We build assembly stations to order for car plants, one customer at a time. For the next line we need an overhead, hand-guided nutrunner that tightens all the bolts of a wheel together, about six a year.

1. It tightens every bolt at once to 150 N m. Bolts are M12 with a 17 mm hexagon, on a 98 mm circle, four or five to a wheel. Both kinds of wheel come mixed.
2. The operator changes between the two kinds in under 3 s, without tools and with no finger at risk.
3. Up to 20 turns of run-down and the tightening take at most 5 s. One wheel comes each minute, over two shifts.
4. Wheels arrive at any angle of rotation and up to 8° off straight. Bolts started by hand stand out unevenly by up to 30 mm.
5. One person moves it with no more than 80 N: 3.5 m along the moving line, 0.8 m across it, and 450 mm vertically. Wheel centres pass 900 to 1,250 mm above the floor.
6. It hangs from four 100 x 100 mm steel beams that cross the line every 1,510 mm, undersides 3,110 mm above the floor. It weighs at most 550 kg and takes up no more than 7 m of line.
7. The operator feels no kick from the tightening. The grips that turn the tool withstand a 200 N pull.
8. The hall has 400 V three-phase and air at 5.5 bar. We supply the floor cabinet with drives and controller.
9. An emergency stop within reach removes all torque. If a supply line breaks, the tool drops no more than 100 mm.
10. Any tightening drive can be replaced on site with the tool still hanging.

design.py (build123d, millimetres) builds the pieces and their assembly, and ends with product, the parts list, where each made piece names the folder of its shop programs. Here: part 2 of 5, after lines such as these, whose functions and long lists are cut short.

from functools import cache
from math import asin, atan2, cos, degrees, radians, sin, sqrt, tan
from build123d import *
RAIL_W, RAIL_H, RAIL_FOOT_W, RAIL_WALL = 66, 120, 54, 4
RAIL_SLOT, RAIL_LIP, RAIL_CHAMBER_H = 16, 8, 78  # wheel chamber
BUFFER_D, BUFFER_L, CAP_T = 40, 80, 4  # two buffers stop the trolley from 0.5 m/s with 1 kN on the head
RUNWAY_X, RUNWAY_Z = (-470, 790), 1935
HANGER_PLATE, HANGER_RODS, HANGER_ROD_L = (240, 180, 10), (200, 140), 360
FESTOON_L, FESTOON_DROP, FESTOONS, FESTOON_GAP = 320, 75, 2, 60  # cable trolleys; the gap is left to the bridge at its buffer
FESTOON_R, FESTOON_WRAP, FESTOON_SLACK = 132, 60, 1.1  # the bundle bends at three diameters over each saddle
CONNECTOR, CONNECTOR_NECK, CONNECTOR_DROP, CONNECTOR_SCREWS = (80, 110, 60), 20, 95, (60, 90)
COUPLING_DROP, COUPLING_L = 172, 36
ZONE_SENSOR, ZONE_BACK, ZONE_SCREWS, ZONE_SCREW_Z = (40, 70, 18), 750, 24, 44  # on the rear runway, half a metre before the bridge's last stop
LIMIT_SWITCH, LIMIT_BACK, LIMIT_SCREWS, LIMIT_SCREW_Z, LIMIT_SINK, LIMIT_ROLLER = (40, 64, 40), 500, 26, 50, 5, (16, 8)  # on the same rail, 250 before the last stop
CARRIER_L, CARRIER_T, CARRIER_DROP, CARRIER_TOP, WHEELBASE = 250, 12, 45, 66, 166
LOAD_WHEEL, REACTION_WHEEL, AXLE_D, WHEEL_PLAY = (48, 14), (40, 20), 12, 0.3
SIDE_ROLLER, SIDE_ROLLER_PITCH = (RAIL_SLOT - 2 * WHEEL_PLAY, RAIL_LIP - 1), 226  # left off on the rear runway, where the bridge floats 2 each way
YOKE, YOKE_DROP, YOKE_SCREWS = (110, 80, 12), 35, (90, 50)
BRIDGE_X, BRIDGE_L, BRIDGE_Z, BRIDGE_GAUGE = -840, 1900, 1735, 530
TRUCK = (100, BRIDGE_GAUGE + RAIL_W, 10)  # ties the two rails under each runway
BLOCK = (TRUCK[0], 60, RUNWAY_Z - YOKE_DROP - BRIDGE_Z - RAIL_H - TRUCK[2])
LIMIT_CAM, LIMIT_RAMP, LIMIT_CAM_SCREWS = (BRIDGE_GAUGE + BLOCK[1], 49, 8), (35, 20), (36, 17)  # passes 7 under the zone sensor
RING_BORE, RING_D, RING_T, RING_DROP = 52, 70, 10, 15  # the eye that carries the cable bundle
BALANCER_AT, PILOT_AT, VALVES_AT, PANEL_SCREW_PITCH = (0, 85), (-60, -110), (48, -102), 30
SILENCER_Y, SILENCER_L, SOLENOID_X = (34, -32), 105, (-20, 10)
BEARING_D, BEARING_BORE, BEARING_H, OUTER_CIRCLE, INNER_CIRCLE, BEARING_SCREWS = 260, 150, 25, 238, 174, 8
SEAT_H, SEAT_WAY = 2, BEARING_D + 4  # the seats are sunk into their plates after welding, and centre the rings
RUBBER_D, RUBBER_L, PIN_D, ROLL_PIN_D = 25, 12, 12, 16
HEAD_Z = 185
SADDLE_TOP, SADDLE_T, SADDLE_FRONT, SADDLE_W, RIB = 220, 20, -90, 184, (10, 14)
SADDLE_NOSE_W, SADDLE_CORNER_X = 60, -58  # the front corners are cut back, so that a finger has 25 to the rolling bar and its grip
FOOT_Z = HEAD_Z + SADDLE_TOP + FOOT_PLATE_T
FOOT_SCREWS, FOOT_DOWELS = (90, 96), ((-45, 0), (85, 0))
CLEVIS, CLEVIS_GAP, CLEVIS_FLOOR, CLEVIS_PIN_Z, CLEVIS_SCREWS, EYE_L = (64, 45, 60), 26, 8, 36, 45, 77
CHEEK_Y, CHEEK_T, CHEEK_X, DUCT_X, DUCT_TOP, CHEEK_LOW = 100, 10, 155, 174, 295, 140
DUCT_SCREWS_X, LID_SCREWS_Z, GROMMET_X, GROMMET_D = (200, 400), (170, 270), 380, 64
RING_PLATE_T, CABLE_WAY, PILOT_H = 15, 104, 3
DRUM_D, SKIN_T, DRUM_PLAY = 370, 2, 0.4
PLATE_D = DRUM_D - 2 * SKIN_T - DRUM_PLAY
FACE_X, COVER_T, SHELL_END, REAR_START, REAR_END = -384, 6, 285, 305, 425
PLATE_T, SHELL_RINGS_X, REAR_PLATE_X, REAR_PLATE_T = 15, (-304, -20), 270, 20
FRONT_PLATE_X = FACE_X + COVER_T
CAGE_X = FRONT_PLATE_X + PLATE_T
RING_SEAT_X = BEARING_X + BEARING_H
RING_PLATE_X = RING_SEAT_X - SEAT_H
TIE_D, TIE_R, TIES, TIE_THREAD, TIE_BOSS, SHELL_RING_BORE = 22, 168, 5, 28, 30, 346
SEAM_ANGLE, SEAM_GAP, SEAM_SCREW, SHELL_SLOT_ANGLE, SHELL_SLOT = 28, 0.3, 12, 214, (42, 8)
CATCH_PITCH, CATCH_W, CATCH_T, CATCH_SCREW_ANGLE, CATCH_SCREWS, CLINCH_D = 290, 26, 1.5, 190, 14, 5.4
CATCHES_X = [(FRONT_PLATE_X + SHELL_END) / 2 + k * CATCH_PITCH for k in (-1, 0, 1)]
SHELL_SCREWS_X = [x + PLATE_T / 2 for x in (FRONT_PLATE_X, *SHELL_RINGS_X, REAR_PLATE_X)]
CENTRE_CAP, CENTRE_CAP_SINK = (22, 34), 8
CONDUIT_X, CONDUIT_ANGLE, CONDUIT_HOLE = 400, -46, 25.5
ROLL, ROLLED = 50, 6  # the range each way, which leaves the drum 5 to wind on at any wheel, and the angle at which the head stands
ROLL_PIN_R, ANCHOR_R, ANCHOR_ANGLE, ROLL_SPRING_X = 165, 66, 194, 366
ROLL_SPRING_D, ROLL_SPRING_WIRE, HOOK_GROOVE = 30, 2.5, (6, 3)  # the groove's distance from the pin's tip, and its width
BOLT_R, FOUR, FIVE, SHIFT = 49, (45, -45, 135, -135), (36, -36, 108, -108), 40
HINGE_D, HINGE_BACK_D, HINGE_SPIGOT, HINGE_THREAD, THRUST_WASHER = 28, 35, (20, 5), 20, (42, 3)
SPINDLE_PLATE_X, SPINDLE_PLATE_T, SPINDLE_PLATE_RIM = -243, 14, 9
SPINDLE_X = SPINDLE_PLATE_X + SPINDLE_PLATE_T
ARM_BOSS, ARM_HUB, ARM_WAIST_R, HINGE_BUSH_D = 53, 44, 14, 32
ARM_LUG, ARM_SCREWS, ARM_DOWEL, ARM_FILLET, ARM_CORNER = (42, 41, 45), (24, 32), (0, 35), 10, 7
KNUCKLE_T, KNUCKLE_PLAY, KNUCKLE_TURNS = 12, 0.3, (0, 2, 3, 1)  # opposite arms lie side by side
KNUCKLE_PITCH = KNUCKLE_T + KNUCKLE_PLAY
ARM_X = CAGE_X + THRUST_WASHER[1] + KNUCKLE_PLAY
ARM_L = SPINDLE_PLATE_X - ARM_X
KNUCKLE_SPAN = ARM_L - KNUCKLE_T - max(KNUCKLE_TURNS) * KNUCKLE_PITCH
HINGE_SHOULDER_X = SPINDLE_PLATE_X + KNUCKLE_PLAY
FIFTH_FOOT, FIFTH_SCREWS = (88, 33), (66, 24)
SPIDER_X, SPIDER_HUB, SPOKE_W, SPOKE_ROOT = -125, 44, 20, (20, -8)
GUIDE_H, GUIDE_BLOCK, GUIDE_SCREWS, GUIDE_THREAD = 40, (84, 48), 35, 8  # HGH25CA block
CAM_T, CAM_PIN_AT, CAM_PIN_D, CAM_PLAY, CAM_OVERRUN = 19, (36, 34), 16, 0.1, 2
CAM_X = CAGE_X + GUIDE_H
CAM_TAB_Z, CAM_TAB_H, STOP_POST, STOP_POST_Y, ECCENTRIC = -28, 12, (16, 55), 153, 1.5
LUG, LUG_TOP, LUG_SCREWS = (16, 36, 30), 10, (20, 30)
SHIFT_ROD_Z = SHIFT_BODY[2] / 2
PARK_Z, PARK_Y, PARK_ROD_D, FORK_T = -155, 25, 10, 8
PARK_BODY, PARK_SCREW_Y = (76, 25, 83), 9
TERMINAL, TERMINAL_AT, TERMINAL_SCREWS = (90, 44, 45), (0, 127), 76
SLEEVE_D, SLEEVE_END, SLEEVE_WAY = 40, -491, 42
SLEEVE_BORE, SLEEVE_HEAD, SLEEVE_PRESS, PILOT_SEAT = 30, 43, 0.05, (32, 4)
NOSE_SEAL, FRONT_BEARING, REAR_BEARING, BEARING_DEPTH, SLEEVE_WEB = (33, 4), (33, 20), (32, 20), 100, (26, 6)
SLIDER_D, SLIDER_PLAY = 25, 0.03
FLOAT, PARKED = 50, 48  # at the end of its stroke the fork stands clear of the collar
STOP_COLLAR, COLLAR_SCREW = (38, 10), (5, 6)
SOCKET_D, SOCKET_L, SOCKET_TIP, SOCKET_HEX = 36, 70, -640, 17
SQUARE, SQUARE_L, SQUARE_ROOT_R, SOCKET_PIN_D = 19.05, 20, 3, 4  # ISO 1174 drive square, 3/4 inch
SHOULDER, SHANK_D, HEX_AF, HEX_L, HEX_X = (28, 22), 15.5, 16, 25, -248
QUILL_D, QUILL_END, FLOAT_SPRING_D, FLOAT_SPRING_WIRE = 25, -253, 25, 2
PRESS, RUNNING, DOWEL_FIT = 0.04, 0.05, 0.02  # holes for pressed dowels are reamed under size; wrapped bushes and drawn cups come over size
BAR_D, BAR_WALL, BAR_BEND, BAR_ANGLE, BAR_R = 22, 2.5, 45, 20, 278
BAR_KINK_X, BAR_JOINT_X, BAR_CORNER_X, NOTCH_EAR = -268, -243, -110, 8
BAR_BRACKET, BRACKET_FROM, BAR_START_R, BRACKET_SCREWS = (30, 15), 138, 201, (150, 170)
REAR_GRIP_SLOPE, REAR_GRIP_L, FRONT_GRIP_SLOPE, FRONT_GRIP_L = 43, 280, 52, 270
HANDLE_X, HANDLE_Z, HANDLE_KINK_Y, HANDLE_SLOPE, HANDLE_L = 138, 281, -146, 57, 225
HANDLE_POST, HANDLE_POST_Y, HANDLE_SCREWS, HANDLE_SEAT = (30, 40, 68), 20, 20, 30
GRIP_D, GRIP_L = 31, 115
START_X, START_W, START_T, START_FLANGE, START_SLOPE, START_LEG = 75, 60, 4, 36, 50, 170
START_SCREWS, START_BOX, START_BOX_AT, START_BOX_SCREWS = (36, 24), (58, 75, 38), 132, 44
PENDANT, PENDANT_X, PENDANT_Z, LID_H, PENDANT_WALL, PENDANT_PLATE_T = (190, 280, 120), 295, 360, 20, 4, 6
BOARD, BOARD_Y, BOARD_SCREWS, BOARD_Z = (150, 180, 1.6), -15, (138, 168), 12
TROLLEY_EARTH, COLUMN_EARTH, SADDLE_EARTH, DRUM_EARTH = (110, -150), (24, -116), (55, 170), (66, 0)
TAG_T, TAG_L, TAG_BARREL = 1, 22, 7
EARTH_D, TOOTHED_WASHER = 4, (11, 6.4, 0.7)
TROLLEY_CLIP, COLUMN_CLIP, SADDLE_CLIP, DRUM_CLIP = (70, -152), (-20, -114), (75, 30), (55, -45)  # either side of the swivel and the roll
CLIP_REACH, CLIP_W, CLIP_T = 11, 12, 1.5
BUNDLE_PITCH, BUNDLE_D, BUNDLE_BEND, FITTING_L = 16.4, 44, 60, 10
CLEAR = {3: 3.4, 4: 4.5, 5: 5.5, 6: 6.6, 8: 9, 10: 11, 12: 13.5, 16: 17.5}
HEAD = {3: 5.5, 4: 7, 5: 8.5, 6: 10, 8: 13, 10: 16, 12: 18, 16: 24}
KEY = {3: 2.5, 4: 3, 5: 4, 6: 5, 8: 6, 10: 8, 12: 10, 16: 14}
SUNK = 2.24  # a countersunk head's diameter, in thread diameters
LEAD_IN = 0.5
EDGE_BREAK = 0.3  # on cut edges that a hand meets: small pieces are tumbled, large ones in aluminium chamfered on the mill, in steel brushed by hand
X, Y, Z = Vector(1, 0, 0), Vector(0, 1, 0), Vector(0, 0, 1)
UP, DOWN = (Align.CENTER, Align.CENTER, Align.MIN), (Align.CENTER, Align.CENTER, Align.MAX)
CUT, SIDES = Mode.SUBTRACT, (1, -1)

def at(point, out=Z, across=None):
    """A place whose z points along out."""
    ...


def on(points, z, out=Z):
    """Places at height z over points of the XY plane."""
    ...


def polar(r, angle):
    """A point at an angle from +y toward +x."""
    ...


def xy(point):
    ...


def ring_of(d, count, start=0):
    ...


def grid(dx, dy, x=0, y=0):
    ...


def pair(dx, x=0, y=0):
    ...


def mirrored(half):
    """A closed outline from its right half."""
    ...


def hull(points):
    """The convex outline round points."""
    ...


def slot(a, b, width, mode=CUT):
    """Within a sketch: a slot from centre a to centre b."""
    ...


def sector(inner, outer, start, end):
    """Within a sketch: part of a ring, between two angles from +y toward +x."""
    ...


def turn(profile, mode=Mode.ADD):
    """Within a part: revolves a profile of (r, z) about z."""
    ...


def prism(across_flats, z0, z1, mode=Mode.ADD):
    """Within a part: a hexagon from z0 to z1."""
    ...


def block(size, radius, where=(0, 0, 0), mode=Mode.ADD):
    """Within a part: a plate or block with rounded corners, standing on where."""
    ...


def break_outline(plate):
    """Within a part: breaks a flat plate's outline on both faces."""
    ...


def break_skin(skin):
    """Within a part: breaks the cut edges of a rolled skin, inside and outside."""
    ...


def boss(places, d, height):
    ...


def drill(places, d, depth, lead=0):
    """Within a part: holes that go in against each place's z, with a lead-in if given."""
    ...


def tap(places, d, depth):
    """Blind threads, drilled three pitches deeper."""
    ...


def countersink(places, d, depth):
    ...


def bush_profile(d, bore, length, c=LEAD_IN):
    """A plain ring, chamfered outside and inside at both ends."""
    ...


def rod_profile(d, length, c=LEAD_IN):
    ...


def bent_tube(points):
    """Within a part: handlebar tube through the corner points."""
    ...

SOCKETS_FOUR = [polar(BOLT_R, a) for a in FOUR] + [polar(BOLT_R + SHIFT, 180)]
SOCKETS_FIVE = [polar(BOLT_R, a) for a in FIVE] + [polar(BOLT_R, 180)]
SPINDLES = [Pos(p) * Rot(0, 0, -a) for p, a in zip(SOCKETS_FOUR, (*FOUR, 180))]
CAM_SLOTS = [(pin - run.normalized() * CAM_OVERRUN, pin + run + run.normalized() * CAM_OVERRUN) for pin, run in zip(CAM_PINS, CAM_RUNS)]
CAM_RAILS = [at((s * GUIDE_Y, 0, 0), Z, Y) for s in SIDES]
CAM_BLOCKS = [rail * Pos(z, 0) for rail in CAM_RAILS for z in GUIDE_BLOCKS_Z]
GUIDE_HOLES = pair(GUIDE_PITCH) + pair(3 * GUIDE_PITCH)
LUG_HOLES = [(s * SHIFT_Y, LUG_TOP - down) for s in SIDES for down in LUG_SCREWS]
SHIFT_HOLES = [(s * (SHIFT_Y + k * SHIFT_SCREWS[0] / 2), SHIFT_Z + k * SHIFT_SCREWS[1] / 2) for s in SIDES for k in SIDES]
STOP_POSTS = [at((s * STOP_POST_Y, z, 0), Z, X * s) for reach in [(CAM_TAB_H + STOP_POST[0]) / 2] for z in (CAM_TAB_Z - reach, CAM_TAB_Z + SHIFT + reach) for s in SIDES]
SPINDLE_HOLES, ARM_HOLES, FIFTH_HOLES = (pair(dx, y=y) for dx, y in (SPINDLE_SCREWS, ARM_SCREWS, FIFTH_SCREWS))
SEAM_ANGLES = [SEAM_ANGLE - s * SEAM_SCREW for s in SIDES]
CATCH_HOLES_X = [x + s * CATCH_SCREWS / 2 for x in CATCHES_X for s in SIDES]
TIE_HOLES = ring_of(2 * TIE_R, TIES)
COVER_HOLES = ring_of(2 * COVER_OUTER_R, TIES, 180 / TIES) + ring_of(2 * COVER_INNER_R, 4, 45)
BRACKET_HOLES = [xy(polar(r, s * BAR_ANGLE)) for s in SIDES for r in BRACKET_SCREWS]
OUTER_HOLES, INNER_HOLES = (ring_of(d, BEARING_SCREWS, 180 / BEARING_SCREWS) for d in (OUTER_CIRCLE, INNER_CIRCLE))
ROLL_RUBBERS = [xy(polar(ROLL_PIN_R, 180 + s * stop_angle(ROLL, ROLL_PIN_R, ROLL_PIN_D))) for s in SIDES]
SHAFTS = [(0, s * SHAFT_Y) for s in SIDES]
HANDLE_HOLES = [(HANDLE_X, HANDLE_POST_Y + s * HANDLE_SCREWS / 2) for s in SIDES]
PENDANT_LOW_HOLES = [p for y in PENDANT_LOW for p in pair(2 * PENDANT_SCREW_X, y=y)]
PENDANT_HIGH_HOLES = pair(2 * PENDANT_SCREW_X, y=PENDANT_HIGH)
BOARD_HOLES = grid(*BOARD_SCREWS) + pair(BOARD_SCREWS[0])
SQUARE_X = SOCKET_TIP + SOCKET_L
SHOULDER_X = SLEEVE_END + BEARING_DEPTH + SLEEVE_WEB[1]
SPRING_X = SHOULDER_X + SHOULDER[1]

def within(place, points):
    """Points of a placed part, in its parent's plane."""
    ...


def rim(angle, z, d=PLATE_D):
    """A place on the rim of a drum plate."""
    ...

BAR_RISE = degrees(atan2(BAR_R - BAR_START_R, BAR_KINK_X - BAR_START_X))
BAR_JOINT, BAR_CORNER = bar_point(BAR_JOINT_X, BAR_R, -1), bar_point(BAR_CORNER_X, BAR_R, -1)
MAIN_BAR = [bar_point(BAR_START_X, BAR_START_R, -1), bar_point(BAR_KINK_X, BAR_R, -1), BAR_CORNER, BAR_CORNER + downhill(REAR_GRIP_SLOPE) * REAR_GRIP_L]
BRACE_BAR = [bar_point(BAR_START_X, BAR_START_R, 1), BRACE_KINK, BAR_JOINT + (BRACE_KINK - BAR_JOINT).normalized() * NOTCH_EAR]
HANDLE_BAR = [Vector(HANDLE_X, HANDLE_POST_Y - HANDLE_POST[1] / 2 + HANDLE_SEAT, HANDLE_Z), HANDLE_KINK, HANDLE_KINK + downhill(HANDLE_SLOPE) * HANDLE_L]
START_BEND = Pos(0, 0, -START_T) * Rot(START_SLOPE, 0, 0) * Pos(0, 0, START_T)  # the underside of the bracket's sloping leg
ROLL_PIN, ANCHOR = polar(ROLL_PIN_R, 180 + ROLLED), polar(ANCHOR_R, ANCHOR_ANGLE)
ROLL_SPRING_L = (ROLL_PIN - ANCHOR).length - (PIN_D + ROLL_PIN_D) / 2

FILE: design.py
# ---------------------------------------------------------------- saddle
@cache
def make_saddle_plate():
    """Reaches back over the drum to the ring plate; open under the foot plate's screw heads."""
    t, w = SADDLE_T, SADDLE_W / 2
    half = [(SADDLE_FRONT, SADDLE_NOSE_W / 2), (SADDLE_CORNER_X, w), (CHEEK_X, w), (CHEEK_X, CHEEK_Y), (RING_PLATE_X, CHEEK_Y)]
    with BuildPart() as part:
        with BuildSketch():
            Polygon(*half, *[(x, -y) for x, y in reversed(half)], align=None)
            slot(*pair(CLEVIS_SCREWS), 22)
            slot(*HANDLE_HOLES, 22)
            with Locations(((CHEEK_X + RING_PLATE_X) / 2 + 10, 0)):
                RectangleRounded(90, 130, 20, mode=CUT)
        extrude(amount=t)
        break_outline(part)
        drill(on(SHAFTS, t), HEAD[16] + 1, t)
        drill(on(grid(*FOOT_SCREWS), t), 12, t)
        drill(on(FOOT_DOWELS, t), 10, t, LEAD_IN)
    return part.part


@cache
def make_saddle_rib():
    with BuildPart() as part:
        Box(CHEEK_X - SADDLE_CORNER_X, *RIB, align=(Align.MIN, Align.CENTER, Align.MAX))
    return part.part


def cheek(holes=()):
    """A side plate of the saddle; its lower edge clears the rolling drum."""
    rear, tip, knee = REAR_END - SKIN_T, 188, 162
    with BuildPart() as part:
        with BuildSketch() as outline:
            Polygon((CHEEK_X, tip), (REAR_START, knee), (REAR_START, CHEEK_LOW), (rear, CHEEK_LOW), (rear, DUCT_TOP), (DUCT_X, DUCT_TOP),
                    (DUCT_X, SADDLE_TOP), (CHEEK_X, SADDLE_TOP), align=None)
            fillet(outline.vertices().group_by(Axis.Y)[-1].sort_by(Axis.X)[0], 5)
        extrude(amount=CHEEK_T)
        tap([at((x, DUCT_TOP, CHEEK_T / 2), Y) for x in DUCT_SCREWS_X], 5, 10)
        tap([at((rear, z, CHEEK_T / 2), X) for z in LID_SCREWS_Z], 5, 10)
        if holes:
            drill(on(holes, CHEEK_T), 6, CHEEK_T)
    return part.part


@cache
def make_near_cheek():
    return cheek([(PENDANT_X + x, PENDANT_Z + y) for x, y in PENDANT_LOW_HOLES])


@cache
def make_far_cheek():
    return cheek()


@cache
def make_ring_plate():
    """Carries the roll bearing in a sunk seat; the stop pin swings in its arc."""
    t, reach = RING_PLATE_T, ROLL + 1
    with BuildPart() as part:
        with BuildSketch():
            Circle(PLATE_D / 2)
            with Locations((0, CHEEK_LOW)):
                Rectangle(PLATE_D, PLATE_D, align=(Align.CENTER, Align.MIN), mode=CUT)
                Rectangle(2 * CHEEK_Y, DUCT_TOP - CHEEK_LOW, align=(Align.CENTER, Align.MIN))
            SlotArc(Edge.make_three_point_arc(*(polar(ROLL_PIN_R, 180 + a) for a in (-reach, 0, reach))), ROLL_PIN_D + 3, mode=CUT)
        extrude(amount=t)
        drill(on([(0, 0)], 0, -Z), BEARING_D + RUNNING, SEAT_H, LEAD_IN)
        drill(on([(0, 0)], t), CABLE_WAY, t)
        drill(on(OUTER_HOLES, t), CLEAR[8], t)
        drill(on(ROLL_RUBBERS, t), 8, t)
        drill(on([SADDLE_EARTH, SADDLE_CLIP], t), 6, t)
        drill(on([xy(ANCHOR)], t), PIN_D, t, LEAD_IN)
    return part.part


def spring_pin_profile(d, length):
    """Pressed in at z = 0; the spring's hook lies in the groove near its tip."""
    r, c, z, w = (d + PRESS) / 2, LEAD_IN, length - HOOK_GROOVE[0], HOOK_GROOVE[1] / 2
    return [(0, 0), (r - c, 0), (r, c), (r, z - w), (r - w, z - w), (r - w, z + w), (r, z + w), (r, length - c), (r - c, length), (0, length)]


ROLL_PIN_L, ANCHOR_PIN_L = (ROLL_SPRING_X + HOOK_GROOVE[0] - x for x in (REAR_PLATE_X, RING_SEAT_X))


@cache
def make_roll_pin():
    with BuildPart() as part:
        turn(spring_pin_profile(ROLL_PIN_D, ROLL_PIN_L))
    return part.part


@cache
def make_anchor_pin():
    with BuildPart() as part:
        turn(spring_pin_profile(PIN_D, ANCHOR_PIN_L))
    return part.part


def coil(d, wire, length):
    with BuildPart() as part:
        Cylinder(d / 2, length, align=UP)
        drill(on([(0, 0)], length), d - 2 * wire, length)
    return part.part


@cache
def make_roll_spring():
    return coil(ROLL_SPRING_D, ROLL_SPRING_WIRE, ROLL_SPRING_L)


HOOP_GAP = degrees(asin((CHEEK_Y + CHEEK_T + 0.5) / (DRUM_D / 2 - SKIN_T)))
HOOP_L = REAR_END - SKIN_T - REAR_START
LID_HOLES = [p for z in LID_SCREWS_Z for p in pair(2 * CHEEK_Y + CHEEK_T, y=z)]
DUCT_HOLES = [(x, s * (CHEEK_Y + CHEEK_T / 2)) for x in DUCT_SCREWS_X for s in SIDES]


@cache
def make_rear_hoop():
    """The fixed end of the drum, open at the top between the cheeks."""
    with BuildPart() as part:
        with BuildSketch():
            Circle(DRUM_D / 2)
            Circle(DRUM_D / 2 - SKIN_T, mode=CUT)
            Polygon((0, 0), *(xy(polar(DRUM_D, s * HOOP_GAP)) for s in SIDES), align=None, mode=CUT)
        extrude(amount=HOOP_L)
        break_skin(part)
        drill([rim(CONDUIT_ANGLE, CONDUIT_X - REAR_START, DRUM_D)], CONDUIT_HOLE, 2 * SKIN_T)
    return part.part


@cache
def make_rear_lid():
    with BuildPart() as part:
        with BuildSketch():
            Circle(DRUM_D / 2)
            Rectangle(2 * (CHEEK_Y + CHEEK_T), DUCT_TOP + SKIN_T, align=(Align.CENTER, Align.MIN))
        extrude(amount=SKIN_T)
        break_outline(part)
        drill(on(LID_HOLES, SKIN_T), CLEAR[5], SKIN_T)
    return part.part


DUCT_DROP = DUCT_TOP - SADDLE_TOP - 1


@cache
def make_duct_cover():
    """Closes the saddle's top and front; bent with a radius of one thickness."""
    t, rear = SKIN_T, REAR_END - SKIN_T
    with BuildPart() as part:
        with BuildSketch(Plane.XZ) as section:
            Polygon((rear, 0), (rear, t), (DUCT_X - t, t), (DUCT_X - t, -DUCT_DROP), (DUCT_X, -DUCT_DROP), (DUCT_X, 0), align=None)
            fillet(section.vertices().sort_by_distance((DUCT_X - t, t))[0], 2 * t)
            fillet(section.vertices().sort_by_distance((DUCT_X, 0))[0], t)
        extrude(amount=CHEEK_Y + CHEEK_T, both=True)
        drill(on(DUCT_HOLES, t), CLEAR[5], t)
        drill(on([(GROMMET_X, 0)], t), GROMMET_D, t)
    return part.part


@cache
def make_pendant_plate():
    t = PENDANT_PLATE_T
    with BuildPart() as part:
        block((*PENDANT[:2], t), 8)
        drill(on(PENDANT_LOW_HOLES, t), CLEAR[6], t)
        drill(on(PENDANT_HIGH_HOLES, t), 6, t)
    return part.part


@cache
def make_pendant_board():
    """Fused 24 V terminal board for the lamps and buttons."""
    with BuildPart() as part:
        Box(*BOARD, align=UP)
        drill(on(BOARD_HOLES, BOARD[2]), 3.2, BOARD[2])
    return part.part


@cache
def make_handle_post():
    w, d, _ = HANDLE_POST
    with BuildPart() as part:
        Box(*HANDLE_POST, align=UP)
        drill([at((0, -d / 2, HEAD_Z + HANDLE_Z - FOOT_Z), -Y)], BAR_D, HANDLE_SEAT, LEAD_IN)
        tap(on([(0, s * HANDLE_SCREWS / 2) for s in SIDES], 0, -Z), 8, 18)
    return part.part


@cache
def make_handle_tube():
    with BuildPart() as part:
        bent_tube(HANDLE_BAR)
    return part.part


START_BOX_HOLES = pair(START_BOX_SCREWS, y=-START_BOX_AT)


@cache
def make_start_bracket():
    """A flange on the foot plate and a leg that slopes toward the operator."""
    t = START_T
    with BuildPart() as part:
        Box(START_W, START_FLANGE, t, align=(Align.CENTER, Align.MIN, Align.MIN))
        revolve(part.faces().sort_by(Axis.Y)[0], Axis((0, 0, -t), X), START_SLOPE)
        with Locations(START_BEND):
            Box(START_W, START_LEG, t, align=(Align.CENTER, Align.MAX, Align.MIN))
        drill(on(pair(START_SCREWS[0], y=START_SCREWS[1]), t), CLEAR[6], t)
        drill([START_BEND * place for place in on(START_BOX_HOLES, t)], CLEAR[4], t)
    return part.part


# ---------------------------------------------------------------- drum and cage
def sleeve_ways():
    """Within a sketch: the slots in which the five noses move between the two patterns; they leave a hub on three spokes."""
    for a, b in zip(FOUR, FIVE):
        SlotArc(Edge.make_three_point_arc(*(polar(BOLT_R, angle) for angle in (a, (a + b) / 2, b))), SLEEVE_WAY, mode=CUT)
    slot(SOCKETS_FOUR[4], SOCKETS_FIVE[4], SLEEVE_WAY)
    for lower in SOCKETS_FOUR[2:4]:
        slot(lower, SOCKETS_FIVE[4], SLEEVE_WAY - 10)


def hinge_seat(inside):
    """Within a plate: the seat for one end of the hinge shaft, and the hole for its screw."""
    drill([inside], HINGE_SPIGOT[0], HINGE_SPIGOT[1] + 1, LEAD_IN)
    drill([inside], CLEAR[8], PLATE_T)


def seam_holes():
    """On a drum plate's rim: the places of the screws of both half shells."""
    return [rim(angle, PLATE_T / 2) for angle in SEAM_ANGLES]


RAIL_HOLES = [p for place in CAM_RAILS for p in within(place, GUIDE_HOLES)]
BLOCK_HOLES = [p for place in CAM_BLOCKS for p in within(place, grid(GUIDE_SCREWS, GUIDE_SCREWS))]
STOP_POST_HOLES = [p for place in STOP_POSTS for p in within(place, [(ECCENTRIC, 0)])]


@cache
def make_front_cover():
    t = COVER_T
    with BuildPart() as part:
        with BuildSketch():
            Circle(DRUM_D / 2)
            sleeve_ways()
        extrude(amount=t)
        drill(on(pair(2 * PARK_Y, y=PARK_Z), t), PARK_ROD_D + 1, t)
        drill(on(COVER_HOLES + BRACKET_HOLES, t), CLEAR[6], t)
        drill(on([(0, 0)], t), CLEAR[8], t)
    return part.part


def centre_cap_profile():
    (d, h), i, sink, c = CENTRE_CAP, CLEAR[8] / 2, HEAD[8] / 2 + 0.5, LEAD_IN
    return [(i, 0), (d / 2 - c, 0), (d / 2, c), (d / 2, h - 1), (d / 2 - 1, h), (sink, h), (sink, h - CENTRE_CAP_SINK), (i, h - CENTRE_CAP_SINK)]


@cache
def make_centre_cap():
    """Stands between the sleeves, under the screw that draws the hinge shaft into its seat."""
    with BuildPart() as part:
        turn(centre_cap_profile())
    return part.part


@cache
def make_front_plate():
    """Carries the hinge shaft's front end, the cam plate's guides and the three cylinders."""
    t = PLATE_T
    with BuildPart() as part:
        with BuildSketch():
            Circle(PLATE_D / 2)
            sleeve_ways()
        extrude(amount=t)
        drill(on(pair(2 * PARK_Y, y=PARK_Z), t), PARK_ROD_D + 1, t)
        countersink(on(TIE_HOLES, 0, -Z), 10, t)
        countersink(on(pair(2 * PARK_SCREW_Y, y=PARK_Z), 0, -Z), 5, t)
        drill(on(COVER_HOLES + BRACKET_HOLES + SHIFT_HOLES + RAIL_HOLES + STOP_POST_HOLES, t), 6, t)
        hinge_seat(at((0, 0, t)))
        tap(seam_holes(), 6, 13)
    return part.part


@cache
def make_shell_ring():
    """Backs the shell; it slides aside on the tie bars when a spindle is changed."""
    t = PLATE_T
    with BuildPart() as part:
        with BuildSketch():
            Circle(PLATE_D / 2)
            Circle(SHELL_RING_BORE / 2, mode=CUT)
            with Locations(*TIE_HOLES):
                Circle(TIE_BOSS / 2)
            Circle(PLATE_D / 2, mode=Mode.INTERSECT)
        extrude(amount=t)
        drill(on(TIE_HOLES, t), TIE_D + 0.5, t)
        drill(seam_holes(), 6, (PLATE_D - SHELL_RING_BORE) / 2 + 1)
    return part.part


@cache
def make_spider():
    """Holds the hinge shaft's rear end on three tie bars; the spindles lift out between its spokes."""
    t, ties = PLATE_T, [TIE_HOLES[k] for k in (0, 1, -1)]
    roots = [(0, 0), SPOKE_ROOT, (-SPOKE_ROOT[0], SPOKE_ROOT[1])]
    with BuildPart() as part:
        with BuildSketch():
            Circle(SPIDER_HUB / 2)
            for root, tie in zip(roots, ties):
                slot(root, tie, SPOKE_W, Mode.ADD)
            with Locations(*ties):
                Circle(TIE_BOSS / 2)
            Circle(PLATE_D / 2, mode=Mode.INTERSECT)
        extrude(amount=t)
        drill(on(ties, t), TIE_D + 0.2, t, LEAD_IN)
        hinge_seat(at((0, 0, 0), -Z))
        countersink([at((0, 0, t))], 8, t)
    return part.part


def rear_plate_profile():
    r, i, s, t, c = PLATE_D / 2, CABLE_WAY / 2, (BEARING_BORE - RUNNING) / 2, REAR_PLATE_T, LEAD_IN
    top = t + PILOT_H
    return [(i + 2, 0), (r - 1, 0), (r, 1), (r, t - 1), (r - 1, t), (s, t), (s, top - c), (s - c, top), (i + 2, top), (i, top - 2), (i, 2)]


@cache
def make_rear_plate():
    """Its spigot centres the cage in the roll bearing; its rim is the black band."""
    t = REAR_PLATE_T
    with BuildPart() as part:
        turn(rear_plate_profile())
        drill(on(TIE_HOLES, t), CLEAR[10], t)
        drill(on(INNER_HOLES, t), CLEAR[8], t)
        drill(on([xy(polar(ROLL_PIN_R, 180))], t), ROLL_PIN_D, t, LEAD_IN)
        tap(on(pair(TERMINAL_SCREWS, *TERMINAL_AT), 0, -Z), 5, 12)
        tap(on([DRUM_EARTH, DRUM_CLIP], 0, -Z), 6, 12)
        tap(seam_holes(), 6, 13)
    return part.part


TIE_L = REAR_PLATE_X - CAGE_X


@cache
def make_tie_bar():
    with BuildPart() as part:
        turn(rod_profile(TIE_D, TIE_L))
        tap([at((0, 0, 0), -Z), at((0, 0, TIE_L))], 10, TIE_THREAD)
    return part.part


SHELL_L = SHELL_END - FRONT_PLATE_X


def half_shell(start, screws):
    """Within a part: half of the drum's skin, from the angle start on, with its screw holes at the angle screws."""
    with BuildSketch(mode=Mode.PRIVATE) as section:
        sector(DRUM_D / 2 - SKIN_T, DRUM_D / 2, start + SEAM_GAP / 2, start + 180 - SEAM_GAP / 2)
    break_skin(extrude(section.sketch, SHELL_L))
    drill([rim(screws, x - FRONT_PLATE_X, DRUM_D) for x in SHELL_SCREWS_X], CLEAR[6], 2 * SKIN_T)


@cache
def make_near_shell():
    """The catches hook into its three slots."""
    with BuildPart() as part:
        half_shell(SEAM_ANGLE + 180, SEAM_ANGLES[0])
        with BuildSketch(*[Plane(polar(DRUM_D / 2, SHELL_SLOT_ANGLE) + Z * (x - FRONT_PLATE_X), Z, polar(1, SHELL_SLOT_ANGLE)) for x in CATCHES_X]):
            SlotOverall(*SHELL_SLOT)
        extrude(amount=-2 * SKIN_T, mode=CUT)
        outside = part.faces().sort_by(SortBy.AREA)[-1]
        chamfer([edge for wire in outside.inner_wires() if wire.length > SHELL_SLOT[0] for edge in wire.edges()], EDGE_BREAK)
    return part.part


@cache
def make_far_shell():
    """Carries the catches on self-clinching nuts."""
    with BuildPart() as part:
        half_shell(SEAM_ANGLE, SEAM_ANGLES[1])
        drill([rim(CATCH_SCREW_ANGLE, x - FRONT_PLATE_X, DRUM_D) for x in CATCH_HOLES_X], CLINCH_D, 2 * SKIN_T)
    return part.part


# ---------------------------------------------------------------- pattern change
HINGE_L = SPIDER_X - CAGE_X


def hinge_shaft_profile(stock=0.0):
    """From the front plate's back at z = 0 to the spider; stock is left on the journal and both spigots for grinding."""
    c, end, step = LEAD_IN, HINGE_SPIGOT[1], HINGE_SHOULDER_X - CAGE_X
    spigot, journal, back = (HINGE_SPIGOT[0] - DOWEL_FIT) / 2 + stock, (HINGE_D - RUNNING) / 2 + stock, HINGE_BACK_D / 2
    return [(0, -end), (spigot - c - stock, -end), (spigot, c + stock - end), (spigot, 0), (journal - 1 - stock, 0), (journal, 1 + stock), (journal, step), (back, step),
            (back, HINGE_L), (spigot, HINGE_L), (spigot, HINGE_L + end - c - stock), (spigot - c - stock, HINGE_L + end), (0, HINGE_L + end)]


@cache
def make_hinge_shaft():
    end = HINGE_SPIGOT[1]
    with BuildPart() as part:
        turn(hinge_shaft_profile())
        tap([at((0, 0, -end), -Z), at((0, 0, HINGE_L + end))], 8, HINGE_THREAD)
    return part.part


def lug_on_boss(width, height):
    """Within a sketch: the boss round a sleeve, with a lug toward the drum's rim, blended into it."""
    with BuildSketch(mode=Mode.PRIVATE) as outline:
        Circle(ARM_BOSS / 2)
        with Locations((0, ARM_LUG[1])):
            RectangleRounded(width, height, ARM_CORNER, align=(Align.CENTER, Align.MAX))
        fillet([v for v in outline.vertices() if v.X and abs(Vector(v).length - ARM_BOSS / 2) < 0.01 and v.Y > 1], ARM_FILLET)
    add(outline.sketch)


def arm_section(lug):
    """The boss round the sleeve at the origin, the hub on the hinge shaft, and the waist between them."""
    to_boss, to_hub = ARM_BOSS / 2 + ARM_WAIST_R, ARM_HUB / 2 + ARM_WAIST_R
    down = (to_boss ** 2 - to_hub ** 2 + BOLT_R ** 2) / (2 * BOLT_R)
    waist = pair(2 * sqrt(to_boss ** 2 - down ** 2), y=-down)
    with BuildSketch(mode=Mode.PRIVATE) as section:
        Polygon((0, 0), waist[1], (0, -BOLT_R), waist[0], align=None)
        with Locations(*waist):
            Circle(ARM_WAIST_R, mode=CUT)
        with Locations((0, -BOLT_R)):
            Circle(ARM_HUB / 2)
        if lug:
            lug_on_boss(*ARM_LUG[:2])
        else:
            Circle(ARM_BOSS / 2)
    return section.sketch


def knuckles(k):
    """Where the two knuckles of the k-th arm begin, from its front face."""
    return [KNUCKLE_TURNS[k] * KNUCKLE_PITCH + z for z in (0, KNUCKLE_SPAN)]


def knuckle_gaps(k):
    """From and to, where the other arms' knuckles lie."""
    front, rear = knuckles(k)
    return [(a, b) for a, b in ((0, front), (front + KNUCKLE_T, rear), (rear + KNUCKLE_T, ARM_L)) if b - a > 1]


def arm_holes(length):
    """Within an arm: the sleeve's seat, and the screws and dowel of the spindle plate."""
    drill(on([(0, 0)], length), SLEEVE_D, length, LEAD_IN)
    drill(on(ARM_HOLES, length), CLEAR[8], ARM_LUG[2])
    drill(on([ARM_DOWEL], length), 6 - DOWEL_FIT, 10, LEAD_IN)


def arm(k):
    """One piece, which grips its sleeve all along and swings on two bushed knuckles."""
    front, rear = knuckles(k)
    with BuildPart() as part:
        extrude(arm_section(False), ARM_L - ARM_LUG[2])
        extrude(Plane.XY.offset(ARM_L) * arm_section(True), -ARM_LUG[2])
        for a, b in knuckle_gaps(k):
            with Locations((0, -ARM_BOSS / 2, a)):
                Box(ARM_BOSS, BOLT_R, b - a, align=(Align.CENTER, Align.MAX, Align.MIN), mode=CUT)
        drill([at((0, -BOLT_R, front), -Z), at((0, -BOLT_R, rear + KNUCKLE_T))], HINGE_BUSH_D, KNUCKLE_T, LEAD_IN)
        arm_holes(ARM_L)
    return part.part


@cache
def make_upper_far_arm():
    return arm(0)


@cache
def make_upper_near_arm():
    return arm(1)


@cache
def make_lower_far_arm():
    return arm(2)


@cache
def make_lower_near_arm():
    return arm(3)


FIFTH_L = SPINDLE_PLATE_X - CAM_X - CAM_T


@cache
def make_fifth_arm():
    """Screwed behind the cam plate, whose bore locates its sleeve."""
    with BuildPart() as part:
        with BuildSketch():
            lug_on_boss(*FIFTH_FOOT)
        extrude(amount=FIFTH_L)
        arm_holes(FIFTH_L)
        drill(on(ARM_HOLES, 0, -Z), HEAD[8] + 1, FIFTH_L - ARM_LUG[2])
        tap(on(FIFTH_HOLES, 0, -Z), 10, 20)
    return part.part


@cache
def make_cam_plate():
    """Carries the fifth spindle up while its slots swing the other four, whose arms pass through its opening."""
    t, top, edge, knee, low, tip = CAM_T, 49, 143.5, -88, -128, STOP_POST_Y + 6
    under, over = (CAM_TAB_Z + s * CAM_TAB_H / 2 for s in (-1, 1))
    with BuildPart() as part:
        with BuildSketch() as outline:
            Polygon(*mirrored([(55, low), (edge, knee), (edge, under), (tip, under), (tip, over), (edge, over), (edge, top)]), align=None)
            fillet(outline.vertices(), 2)
            for width, floor in ((2 * SOCKETS_FOUR[0].X + ARM_BOSS + 2, SOCKETS_FOUR[2].Y), (2 * SOCKETS_FOUR[0].X, -SHIFT - ARM_HUB / 2 - 2)):
                with Locations((0, floor)):
                    Rectangle(width, 3 * top, align=(Align.CENTER, Align.MIN), mode=CUT)
            for four, five in zip(SOCKETS_FOUR[2:4], SOCKETS_FIVE[2:4]):
                slot(four, five - Y * SHIFT, ARM_BOSS + 5)
            for a, b in CAM_SLOTS:
                slot(a, b, CAM_PIN_D + CAM_PLAY)
        extrude(amount=t)
        chamfer([edge for wire in part.faces().sort_by(Axis.Z)[-1].inner_wires() for edge in wire.edges()], 1)
        drill(on([xy(SOCKETS_FOUR[4])], t), SLEEVE_D + SLEEVE_PRESS + DOWEL_FIT, t, LEAD_IN)
        drill(on(within(SPINDLES[4], FIFTH_HOLES), t), CLEAR[10], t)
        drill(on(BLOCK_HOLES, t), CLEAR[6], t)
        drill(on(LUG_HOLES, t), CLEAR[5], t)
    return part.part


@cache
def make_stop_post():
    """Its screw stands off centre; a pin in its side turns it."""
    d, h = STOP_POST
    with BuildPart() as part:
        Cylinder(d / 2, h, align=UP)
        drill(on([(ECCENTRIC, 0)], h), CLEAR[6], h)
        drill([at((-d / 2, 0, h - 5), -X)], 3, 4)
    return part.part


@cache
def make_cam_lug():
    """Joins a shift cylinder's rod to the cam plate."""
    with BuildPart() as part:
        Box(*LUG, align=(Align.CENTER, Align.MAX, Align.MAX))
        tap([at((0, 0, SHIFT_ROD_Z - GUIDE_H), Y)], 8, 14)
        tap(on([(0, -down) for down in LUG_SCREWS], 0), 5, 12)
    return part.part


@cache
def make_spindle_plate():
    """Ground flat; it sits either way up on the sleeve's head, takes the spindle behind, and the cam pin in its ear."""
    t = SPINDLE_PLATE_T
    with BuildPart() as part:
        with BuildSketch():
            Polygon(*hull(pair(ARM_BOSS - 2 * SPINDLE_PLATE_RIM - 1) + SPINDLE_HOLES + within(Pos(*CAM_PIN_AT), ring_of(10, 6, 30))), align=None)
            offset(amount=SPINDLE_PLATE_RIM)
            Circle(ARM_BOSS / 2)
        extrude(amount=t)
        drill(on([(0, 0)], t), SLEEVE_HEAD, t, LEAD_IN)
        drill(on(SPINDLE_HOLES + ARM_HOLES, t), 8, t)
        drill(on([ARM_DOWEL], t), 6, t, LEAD_IN)
        drill(on([CAM_PIN_AT], t), CAM_PIN_D - DOWEL_FIT, t, LEAD_IN)
    return part.part


@cache
def make_fork():
    """Stands before the fifth socket's collar and pulls it back; open at the top."""
    top = SOCKETS_FOUR[4].Y
    with BuildPart() as part:
        with BuildSketch() as outline:
            Polygon(*mirrored([(PARK_Y + 11, PARK_Z - 11), (PARK_Y + 11, PARK_Z + 11), (SLIDER_D, top - SLIDER_D), (SLIDER_D, top + 8)]), align=None)
            fillet(outline.vertices(), 4)
            slot((0, top), (0, top + SHIFT), SLIDER_D + 2)
        extrude(amount=FORK_T)
        drill(on(pair(2 * PARK_Y, y=PARK_Z), FORK_T), CLEAR[6], FORK_T)
    return part.part


# ---------------------------------------------------------------- spindle noses
SLEEVE_L = SPINDLE_X - SLEEVE_END - LEAD_IN

def sleeve_profile():
    """From the nose at z = 0, with the seats of seal and bearings; pressed into its arm up to the head, which centres the spindle."""
    nose, seat, head, c = (SLEEVE_D - RUNNING) / 2, (SLEEVE_D + SLEEVE_PRESS) / 2, (SLEEVE_HEAD - DOWEL_FIT) / 2, LEAD_IN
    front, rear, web, i, pilot = (FRONT_BEARING[0] - PRESS) / 2, (REAR_BEARING[0] - PRESS) / 2, SLEEVE_WEB[0] / 2, SLEEVE_BORE / 2, PILOT_SEAT[0] / 2
    step, neck, end = ARM_X - SLEEVE_END, SPINDLE_PLATE_X - SLEEVE_END, SLEEVE_L
    first, second, behind = NOSE_SEAL[1] + FRONT_BEARING[1], BEARING_DEPTH - REAR_BEARING[1], BEARING_DEPTH + SLEEVE_WEB[1]
    return [(front + c, 0), (nose - 1, 0), (nose, 1), (nose, step - 1), (seat, step), (seat, neck), (head, neck), (head, end - c), (head - c, end), (pilot + c, end),
            (pilot, end - c), (pilot, end - PILOT_SEAT[1]), (i, end - PILOT_SEAT[1]), (i, behind), (web, behind), (web, BEARING_DEPTH), (rear, BEARING_DEPTH),
            (rear, second), (rear + 0.1, second - 1), (rear + 0.1, first), (front, first), (front, c)]


@cache
def make_sleeve():
    with BuildPart() as part:
        turn(sleeve_profile())
    return part.part


SLIDER_X = SQUARE_X - SQUARE_L
SLIDER_L = HEX_X + HEX_L - SLIDER_X


def slider_profile(stock=0.0):
    """From the drive square at z = 0 to the hexagon; stock is left on the journal for grinding."""
    journal, shoulder, shank, corner = (SLIDER_D - SLIDER_PLAY) / 2 + stock, SHOULDER[0] / 2, SHANK_D / 2, 9
    stop, seat, head = SHOULDER_X - SLIDER_X, SPRING_X - SLIDER_X, HEX_X - SLIDER_X
    return [(0, 0), (journal - 1.5 - stock, 0), (journal, 1.5 + stock), (journal, stop), (shoulder, stop), (shoulder, seat), (corner, seat), (corner, seat + 4),
            (shank, seat + 12), (shank, head - 4), (corner, head), (corner, SLIDER_L - 1), (corner - 1, SLIDER_L), (0, SLIDER_L)]


@cache
def make_slider():
    """Slides in the spindle's hollow output and drives the socket; its journal is the needles' race, and the flats of its square run out in a radius."""
    with BuildSketch(Plane.XZ) as flat:
        with Locations(((SQUARE - 0.1) / 2, SQUARE_L + SQUARE_ROOT_R)):
            RectangleRounded(SLIDER_D, 2 * SQUARE_L, SQUARE_ROOT_R, align=(Align.MIN, Align.MAX))
    with BuildPart() as part:
        turn(slider_profile())
        spring_seat = part.edges().filter_by(GeomType.CIRCLE).filter_by_position(Axis.Z, SPRING_X - SLIDER_X - 1, SPRING_X - SLIDER_X + 1)
        fillet(spring_seat.sort_by(SortBy.RADIUS)[0], LEAD_IN)
        for k in range(4):
            extrude(flat.sketch.rotate(Axis.Z, 90 * k), SLIDER_D, both=True, mode=CUT)
        with BuildSketch(Plane.XY.offset(SLIDER_L)):
            Circle(SLIDER_D)
            RegularPolygon(HEX_AF / 2 - 0.1, 6, major_radius=False, mode=CUT)
        extrude(amount=-HEX_L - 4, mode=CUT)
        drill([at((SQUARE / 2, 0, SQUARE_L / 2), X)], SOCKET_PIN_D + 1, SQUARE)
    return part.part


def stop_collar_profile():
    return bush_profile(STOP_COLLAR[0], SLIDER_D, STOP_COLLAR[1])


def round_the_collar(r):
    """The places of its two set screws."""
    return [at(out * r + Z * STOP_COLLAR[1] / 2, out) for out in (X, Y)]


@cache
def make_stop_collar():
    """On the fifth slider only, where the fork pulls it."""
    r = STOP_COLLAR[0] / 2
    with BuildPart() as part:
        turn(stop_collar_profile())
        drill(round_the_collar(r), COLLAR_SCREW[0], r / 2)
    return part.part


@cache
def make_float_spring():
    return coil(FLOAT_SPRING_D, FLOAT_SPRING_WIRE, QUILL_END - SPRING_X)


@cache
def make_parked_spring():
    return coil(FLOAT_SPRING_D, FLOAT_SPRING_WIRE, QUILL_END - SPRING_X - PARKED)


# ---------------------------------------------------------------- handlebar
@cache
def make_bar_bracket():
    """Stands on the front cover along z; its mitred top is square to the tube."""
    (w, t), length = BAR_BRACKET, BAR_START_R - BRACKET_FROM
    rise = t / 2 / tan(radians(BAR_RISE))
    with BuildPart() as part:
        with BuildSketch(Plane.XZ):
            Polygon((-t / 2, 0), (t / 2, 0), (t / 2, length - rise), (-t / 2, length + rise), align=None)
        extrude(amount=w / 2, both=True)
        drill([at((-t / 2, 0, r - BRACKET_FROM), -X) for r in BRACKET_SCREWS], CLEAR[6], t)
    return part.part


@cache
def make_main_bar():
    with BuildPart() as part:
        bent_tube(MAIN_BAR)
    return part.part


@cache
def make_brace_bar():
    with BuildPart() as part:
        bent_tube(BRACE_BAR)
        drill([at(BAR_JOINT + X * BAR_D, X)], BAR_D, 2 * BAR_D)
    return part.part


@cache
def make_grip_bar():
    """Notched at z = 0 to sit on the main bar."""
    with BuildPart() as part:
        with BuildSketch(Plane.XY.offset(NOTCH_EAR)):
            Circle(BAR_D / 2)
            Circle(BAR_D / 2 - BAR_WALL, mode=CUT)
        extrude(amount=FRONT_GRIP_L - NOTCH_EAR)
        drill([at((BAR_D, 0, 0), X)], BAR_D, 2 * BAR_D)
    return part.part


# ---------------------------------------------------------------- standard parts
def shank(d, length):
    tip = min(0.12 * d, 0.6)
    return [(0, -length), (d / 2 - tip, -length), (d / 2, tip - length)]


@cache
def make_cap_screw(d, length):
    r = HEAD[d] / 2
    with BuildPart() as part:
        turn([*shank(d, length), (d / 2, 0), (r, 0), (r, 0.9 * d), (r - 0.09 * d, d), (0, d)])
        prism(KEY[d], 0.45 * d, d, CUT)
    return part.part


@cache
def make_sunk_screw(d, length):
    with BuildPart() as part:
        turn([*shank(d, length), (d / 2, (1 - SUNK) * d / 2), (SUNK * d / 2, 0), (0, 0)])
        prism(0.6 * d, -0.4 * d, 0, CUT)
    return part.part


@cache
def make_button_screw(d, length):
    r, h = 0.95 * d, 0.55 * d
    with BuildPart() as part:
        turn([*shank(d, length), (d / 2, 0), (r, 0), (r, 0.15 * h), (0.9 * r, 0.4 * h), (0.68 * r, 0.75 * h), (0.4 * r, h), (0, h)])
        prism(0.6 * d, 0.3 * h, h, CUT)
    return part.part


@cache
def make_hex_screw(d, length):
    with BuildPart() as part:
        turn([*shank(d, length), (d / 2, 0), (0, 0)])
        prism(HEAD[d], 0, 0.64 * d)
    return part.part


@cache
def make_set_screw(d, length):
    with BuildPart() as part:
        turn([*shank(d, length), (d / 2, 0), (0, 0)])
        prism(d / 2, -0.45 * d, 0, CUT)
    return part.part


@cache
def make_clinch_nut():
    with BuildPart() as part:
        turn([(2, -0.9), (CLINCH_D / 2, -0.9), (CLINCH_D / 2, 0), (3.95, 0), (3.95, 2), (2, 2)])
    return part.part


@cache
def make_catch():
    """Base, lever and hook in one, shut, about the drum's axis."""
    r, t, start, claw = DRUM_D / 2, CATCH_T, CATCH_SCREW_ANGLE, SHELL_SLOT_ANGLE - degrees(SHELL_SLOT[1] / DRUM_D) + 0.02
    with BuildPart() as part:
        with BuildSketch():
            sector(r, r + t, start - 2, start + 16)
        extrude(amount=CATCH_W / 2, both=True)
        with BuildSketch() as lever:
            sector(r + t, r + 8, start + 3, start + 15)
            fillet(lever.vertices().sort_by_distance((0, 0))[2:], 4)
        extrude(amount=CATCH_W / 2 - 6, both=True)
        with BuildSketch():
            sector(r + t, r + 2 * t, start + 10, claw + 0.5)
            sector(r - 2 * SKIN_T, r + t, claw, claw + 0.5)
        extrude(amount=CATCH_W / 2 - 7, both=True)
        drill([rim(start, s * CATCH_SCREWS / 2, DRUM_D + 2 * t) for s in SIDES], CLEAR[4], 2 * t)
    return part.part


@cache
def make_nut(d, across_flats, height):
    with BuildPart() as part:
        prism(across_flats, 0, height)
        drill(on([(0, 0)], height), d, height)
    return part.part


@cache
def make_dowel(d, length):
    with BuildPart() as part:
        turn(rod_profile(d, length, d / 10))
    return part.part


@cache
def make_hanger_rod():
    with BuildPart() as part:
        turn([*shank(16, HANGER_ROD_L), (8, 0), (0, 0)])
    return part.part


@cache
def make_ring(d, bore, height):
    """A ball bushing, needle bearing, plain bush, roller, seal, washer or rubber bush."""
    with BuildPart() as part:
        turn(bush_profile(d, bore, height, min(LEAD_IN, height / 10)))
    return part.part


@cache
def make_o_ring():
    with BuildPart() as part:
        Torus(SOCKET_D / 2 - 1.5, 1.5)
    return part.part


@cache
def make_buffer():
    r = BUFFER_D / 2
    with BuildPart() as part:
        turn([*shank(8, 10), (4, 0), (r, 0), (r, BUFFER_L - 2), (r - 2, BUFFER_L), (0, BUFFER_L)])
    return part.part


@cache
def make_earth_tag():
    """A ring terminal with its barrel along x."""
    with BuildPart() as part:
        Cylinder(5.5, TAG_T, align=UP)
        Box(TAG_L / 2, 5, TAG_T, align=(Align.MIN, Align.CENTER, Align.MIN))
        boss([at((TAG_L, 0, TAG_BARREL / 2 + 0.2), -X)], TAG_BARREL, TAG_L - 9)
        drill(on([(0, 0)], TAG_T), 6.4, TAG_T)
    return part.part


@cache
def make_wire_clip():
    """A P-clip whose loop lies along x, beside its screw."""
    loop = at((-CLIP_W / 2, CLIP_REACH, EARTH_D / 2 + CLIP_T), X)
    with BuildPart() as part:
        Cylinder(CLIP_W / 2, CLIP_T, align=UP)
        Box(CLIP_W, CLIP_REACH, CLIP_T, align=(Align.CENTER, Align.MIN, Align.MIN))
        boss([loop], EARTH_D + 2 * CLIP_T - 0.2, CLIP_W)
        drill([loop * Pos(0, 0, CLIP_W)], EARTH_D, CLIP_W)
        drill(on([(0, 0)], CLIP_T), CLEAR[6], CLIP_T)
    return part.part


@cache
def make_rope_clip():
    """Saddle, U-bolt and nuts in one, round two ropes that run along x."""
    with BuildPart() as part:
        with BuildLine(Plane.YZ):
            Line((-4.5, -20), (-4.5, 1.5))
            CenterArc((0, 1.5), 4.5, 0, 180)
            Line((4.5, 1.5), (4.5, -20))
        with BuildSketch(Plane(origin=(0, -4.5, -20))):
            Circle(2)
        sweep()
        block((10, 21, 8), 3, (0, 0, -12))
        with BuildSketch(Plane.XY.offset(-12)):
            with Locations((0, 4.5), (0, -4.5)):
                RegularPolygon(3.5, 6, major_radius=False)
        extrude(amount=-3.2)
    return part.part


@cache
def make_gland(d):
    r, bore, length = 0.6 * d, 0.35 * d + 0.5, 0.8 * d + 8
    with BuildPart() as part:
        turn([(0, -10), (d / 2, -10), (d / 2, 7), (r, 7), (r, length - 4), (r - 2, length), (0, length)])
        prism(2 * r + 1, 0, 4)
        drill(on([(0, 0)], length), 2 * bore, length + 10)
    return part.part


@cache
def make_grommet(hole, t):
    r, bore = hole / 2, BUNDLE_D / 2
    with BuildPart() as part:
        turn([(bore, -3), (r + 1, -3), (r + 1, 0), (r, 0), (r, t), (r + 5, t), (r + 4, t + 4), (bore, t + 4)])
    return part.part


@cache
def make_grip():
    """Its pierced end covers the tube's end at z = 0."""
    r, i, low = GRIP_D / 2, BAR_D / 2 - 0.3, 4 - GRIP_L
    with BuildPart() as part:
        turn([(6, 0), (i, 0), (i, low), (r + 1.5, low), (r + 1.5, low + 7), (r - 1, low + 10), (r, low + 35), (r, -35), (r - 1, -8), (r + 1, -5), (r + 1, 2), (r - 1, 4), (6, 4)])
    return part.part


# ---------------------------------------------------------------- bought units of the crane
LOAD_AXLE_Z, REACTION_AXLE_Z = RAIL_LIP + LOAD_WHEEL[0] / 2, -REACTION_WHEEL[0] / 2 - WHEEL_PLAY


@cache
def make_carrier():
    """The carrier's plate, with windows for its side rollers; z = 0 is the rail's underside."""
    end = CARRIER_L / 2
    with BuildPart() as part:
        with BuildSketch(Plane.XZ):
            Polygon(*mirrored([(end - 25, -CARRIER_DROP), (end, 20 - CARRIER_DROP), (end, CARRIER_TOP)]), align=None)
            with Locations((0, -YOKE_DROP)):
                Rectangle(YOKE[0] + 1, YOKE[2] + 0.5, align=(Align.CENTER, Align.MIN), mode=CUT)
            with Locations(*pair(WHEELBASE, y=LOAD_AXLE_Z), *pair(WHEELBASE, y=REACTION_AXLE_Z), (0, -13)):
                Circle(AXLE_D / 2, mode=CUT)
            with Locations(*pair(SIDE_ROLLER_PITCH, y=RAIL_LIP / 2)):
                Rectangle(RAIL_SLOT, SIDE_ROLLER[1], mode=CUT)
        extrude(amount=CARRIER_T / 2, both=True)
        boss(on(pair(SIDE_ROLLER_PITCH), 0), 6, RAIL_LIP)
    return part.part


@cache
def make_wheels(d, width):
    """Two polyamide wheels on their axle, with the bearings sunk in."""
    inner = CARRIER_T / 2 + 1
    outer = inner + width
    half = [(AXLE_D / 2, inner), (d / 2, inner), (d / 2, outer - 1), (d / 2 - 1, outer), (13, outer), (13, outer - 6), (5, outer - 6), (5, outer - 2), (0, outer - 2)]
    with BuildPart() as part:
        turn([*half, *[(r, -z) for r, z in reversed(half)]])
    return part.part


@cache
def make_cable_trolley():
    """A low body on wheels, and under it the clamp and the saddle that carry the bundle."""
    wheel, width, under = 24, RAIL_FOOT_W - 2 * RAIL_WALL - 2 * WHEEL_PLAY, FESTOON_R - BUNDLE_D / 2
    axles = [x for x, _ in pair(FESTOON_L - 2 * wheel)]
    with BuildPart() as part:
        with BuildSketch(Plane.XZ):
            Polygon(*mirrored([(15, -FESTOON_DROP), (30, -20), (FESTOON_L / 2, -20), (FESTOON_L / 2, RAIL_LIP + wheel - 2)]), align=None)
        extrude(amount=RAIL_SLOT / 2 - WHEEL_PLAY, both=True)
        boss([at((-15, 0, -FESTOON_DROP), X)], RING_D - 10, 30)
        drill([at((FESTOON_L / 2, 0, -FESTOON_DROP), X)], BUNDLE_D, FESTOON_L)
        with BuildSketch(Plane.XZ.shift_origin((0, 0, -FESTOON_DROP - FESTOON_R))):
            sector(under - 4, under, -FESTOON_WRAP, FESTOON_WRAP)
        extrude(amount=RING_D / 2 - 5, both=True)
        boss([at((x, -width / 2, RAIL_LIP + wheel / 2), Y) for x in axles], wheel, width)
        boss([at((x, -width / 2, -10 - WHEEL_PLAY), Y) for x in axles], 20, width)
    return part.part


@cache
def make_zone_sensor():
    """Lies on the rail's side, and finds the steel yoke that passes under its lower end."""
    _, h, t = ZONE_SENSOR
    with BuildPart() as part:
        block(ZONE_SENSOR, 4, (0, 12 - h / 2, 0))
        boss([at((0, 12, t / 2), Y)], 12, FITTING_L)
        drill(on(pair(ZONE_SCREWS), t), CLEAR[4], t)
    return part.part


@cache
def make_limit_switch():
    """Lies on the rail's side; drawn with its roller pushed up, as the limit cam holds it. Free, the roller hangs 5 lower."""
    _, h, t = LIMIT_SWITCH
    (d, width), out = LIMIT_ROLLER, (BLOCK[0] - RAIL_W) / 2
    low = BRIDGE_Z + RAIL_H + TRUCK[2] + LIMIT_CAM[1] + WHEEL_PLAY - RUNWAY_Z - LIMIT_SCREW_Z
    with BuildPart() as part:
        block(LIMIT_SWITCH, 4, (0, 12 - h / 2, 0))
        boss([at((0, 12, t / 2), Y)], 12, FITTING_L)
        boss([at((0, 12 - h, out + width / 2), -Y)], 10, 8)
        boss(on([(0, low + d / 2)], out), d, width)
        drill(on(pair(LIMIT_SCREWS), t), CLEAR[4], t)
        drill(on(pair(LIMIT_SCREWS), t), HEAD[4] + 1, LIMIT_SINK)
    return part.part


@cache
def make_connector():
    """Housing of the plugs for spindles and controls; the floor cabinet's cables end here."""
    with BuildPart() as part:
        block(CONNECTOR, 8)
        boss(on([(0, 0)], CONNECTOR[2]), 56, CONNECTOR_NECK)
        drill(on(grid(*CONNECTOR_SCREWS), 0, -Z), 6, 14)
    return part.part


@cache
def make_air_coupling():
    with BuildPart() as part:
        boss(on([(0, 0)], 0, -Z), 16, 24)
        prism(22, 0, 8)
        boss(on([(0, 0)], 8), 19, COUPLING_L - 8)
        drill(on([(0, 0)], COUPLING_L), 8, COUPLING_L + 24)
    return part.part


# ---------------------------------------------------------------- bought air and electric units
VALVE_PORTS, VALVE_ENDS = on(grid(32, 28, 0, 14), 60), [at((40 * s, 55 * s, 32), Y * s) for s in SIDES]
SOLENOID_SEATS, SILENCER_SEATS = [at((x, -50, 26), -Y, X) for x in SOLENOID_X], [at((47, y, 32), X) for y in SILENCER_Y]
BALANCER_PORTS = [at((41, -20, 42), X), at((-41, -20, 42), -X), at((0, 48, 42), Y)]  # inlet, outlet and pilot
PILOT_PORTS, SENSOR_PORT = [at((0, -32, 24), -Y), at((-24, -10, 24), -X)], at((0, -31, 18), -Y)
JUNCTION_PORTS = [at((0, -47.5, 22), -Y), *(at((-40, y, 22), -X) for y in (-28, 0, 28))]


def panel_threads():
    drill(on(pair(PANEL_SCREW_PITCH), 0, -Z), 5, 10)


@cache
def make_balance_regulator():
    """Pilot-operated precision relieving regulator."""
    with BuildPart() as part:
        with Locations((0, -20, 0)):
            Box(66, 44, 72, align=UP)
        boss([at((0, 2, 42), Y)], 80, 28)
        boss([at((0, 30, 42), Y)], 60, 18)
        boss([at((0, -42, 42), -Y)], 40, 26)
        with BuildSketch(Plane.XZ.offset(68)):
            with Locations((0, 42)):
                RegularPolygon(17, 6, major_radius=False)
        extrude(amount=12)
        block((22, 26, 8), 4, (0, -12, 72))
        drill([at((0, -12, 80))], 12, 2)
        with Locations(at((0, -12, 78))):
            Cylinder(2.5, 4, align=DOWN, mode=CUT)
        boss([at((-41, -20, 42), X)], 26, 82)
        boss(BALANCER_PORTS, 18, FITTING_L)
        panel_threads()
    return part.part


@cache
def make_pilot_regulator():
    with BuildPart() as part:
        with Locations((0, -10, 0)):
            Box(48, 44, 46, align=UP)
        boss([at((0, 12, 24), Y)], 38, 20)
        boss(PILOT_PORTS, 12, FITTING_L)
        panel_threads()
    return part.part


@cache
def make_knob(d, height):
    with BuildPart() as part:
        with BuildSketch():
            Circle(d / 2)
            with PolarLocations(d / 2 + 1, 10):
                Circle(2.5, mode=CUT)
        extrude(amount=height)
        boss(on([(0, 0)], height), d - 8, 3)
    return part.part


@cache
def make_valve_block():
    """Two 3/2 valves between end plates. The enable valve feeds and dumps the lower two outlets; the upper two are a live one and the parking brake's."""
    with BuildPart() as part:
        Box(66, 100, 52, align=UP)
        with Locations(*pair(80)):
            Box(14, 110, 62, align=UP)
        with Locations(*on(pair(32), 52)):
            Box(28, 84, 8, align=UP)
        boss(VALVE_PORTS + VALVE_ENDS, 13, FITTING_L)
        drill(on(grid(80, 30), 62), 10, 6)
        drill(SILENCER_SEATS, 12, 10)
        drill(SOLENOID_SEATS, 10, 10)
        panel_threads()
    return part.part


@cache
def make_solenoid():
    """Operator with coil and plug, along z."""
    with BuildPart() as part:
        block((22, 30, 28), 3)
        boss(on([(0, 0)], 0, -Z), 10, 8)
        boss(on([(0, 0)], 28), 17, 20)
    return part.part


@cache
def make_silencer():
    with BuildPart() as part:
        turn([(0, -8), (6, -8), (6, 0), (9, 0), (9, 30), (12, 32), (12, 66), (10, 66), (10, 69), (12, 69), (12, SILENCER_L - 2), (10, SILENCER_L), (0, SILENCER_L)])
        prism(22, 12, 26)
    return part.part
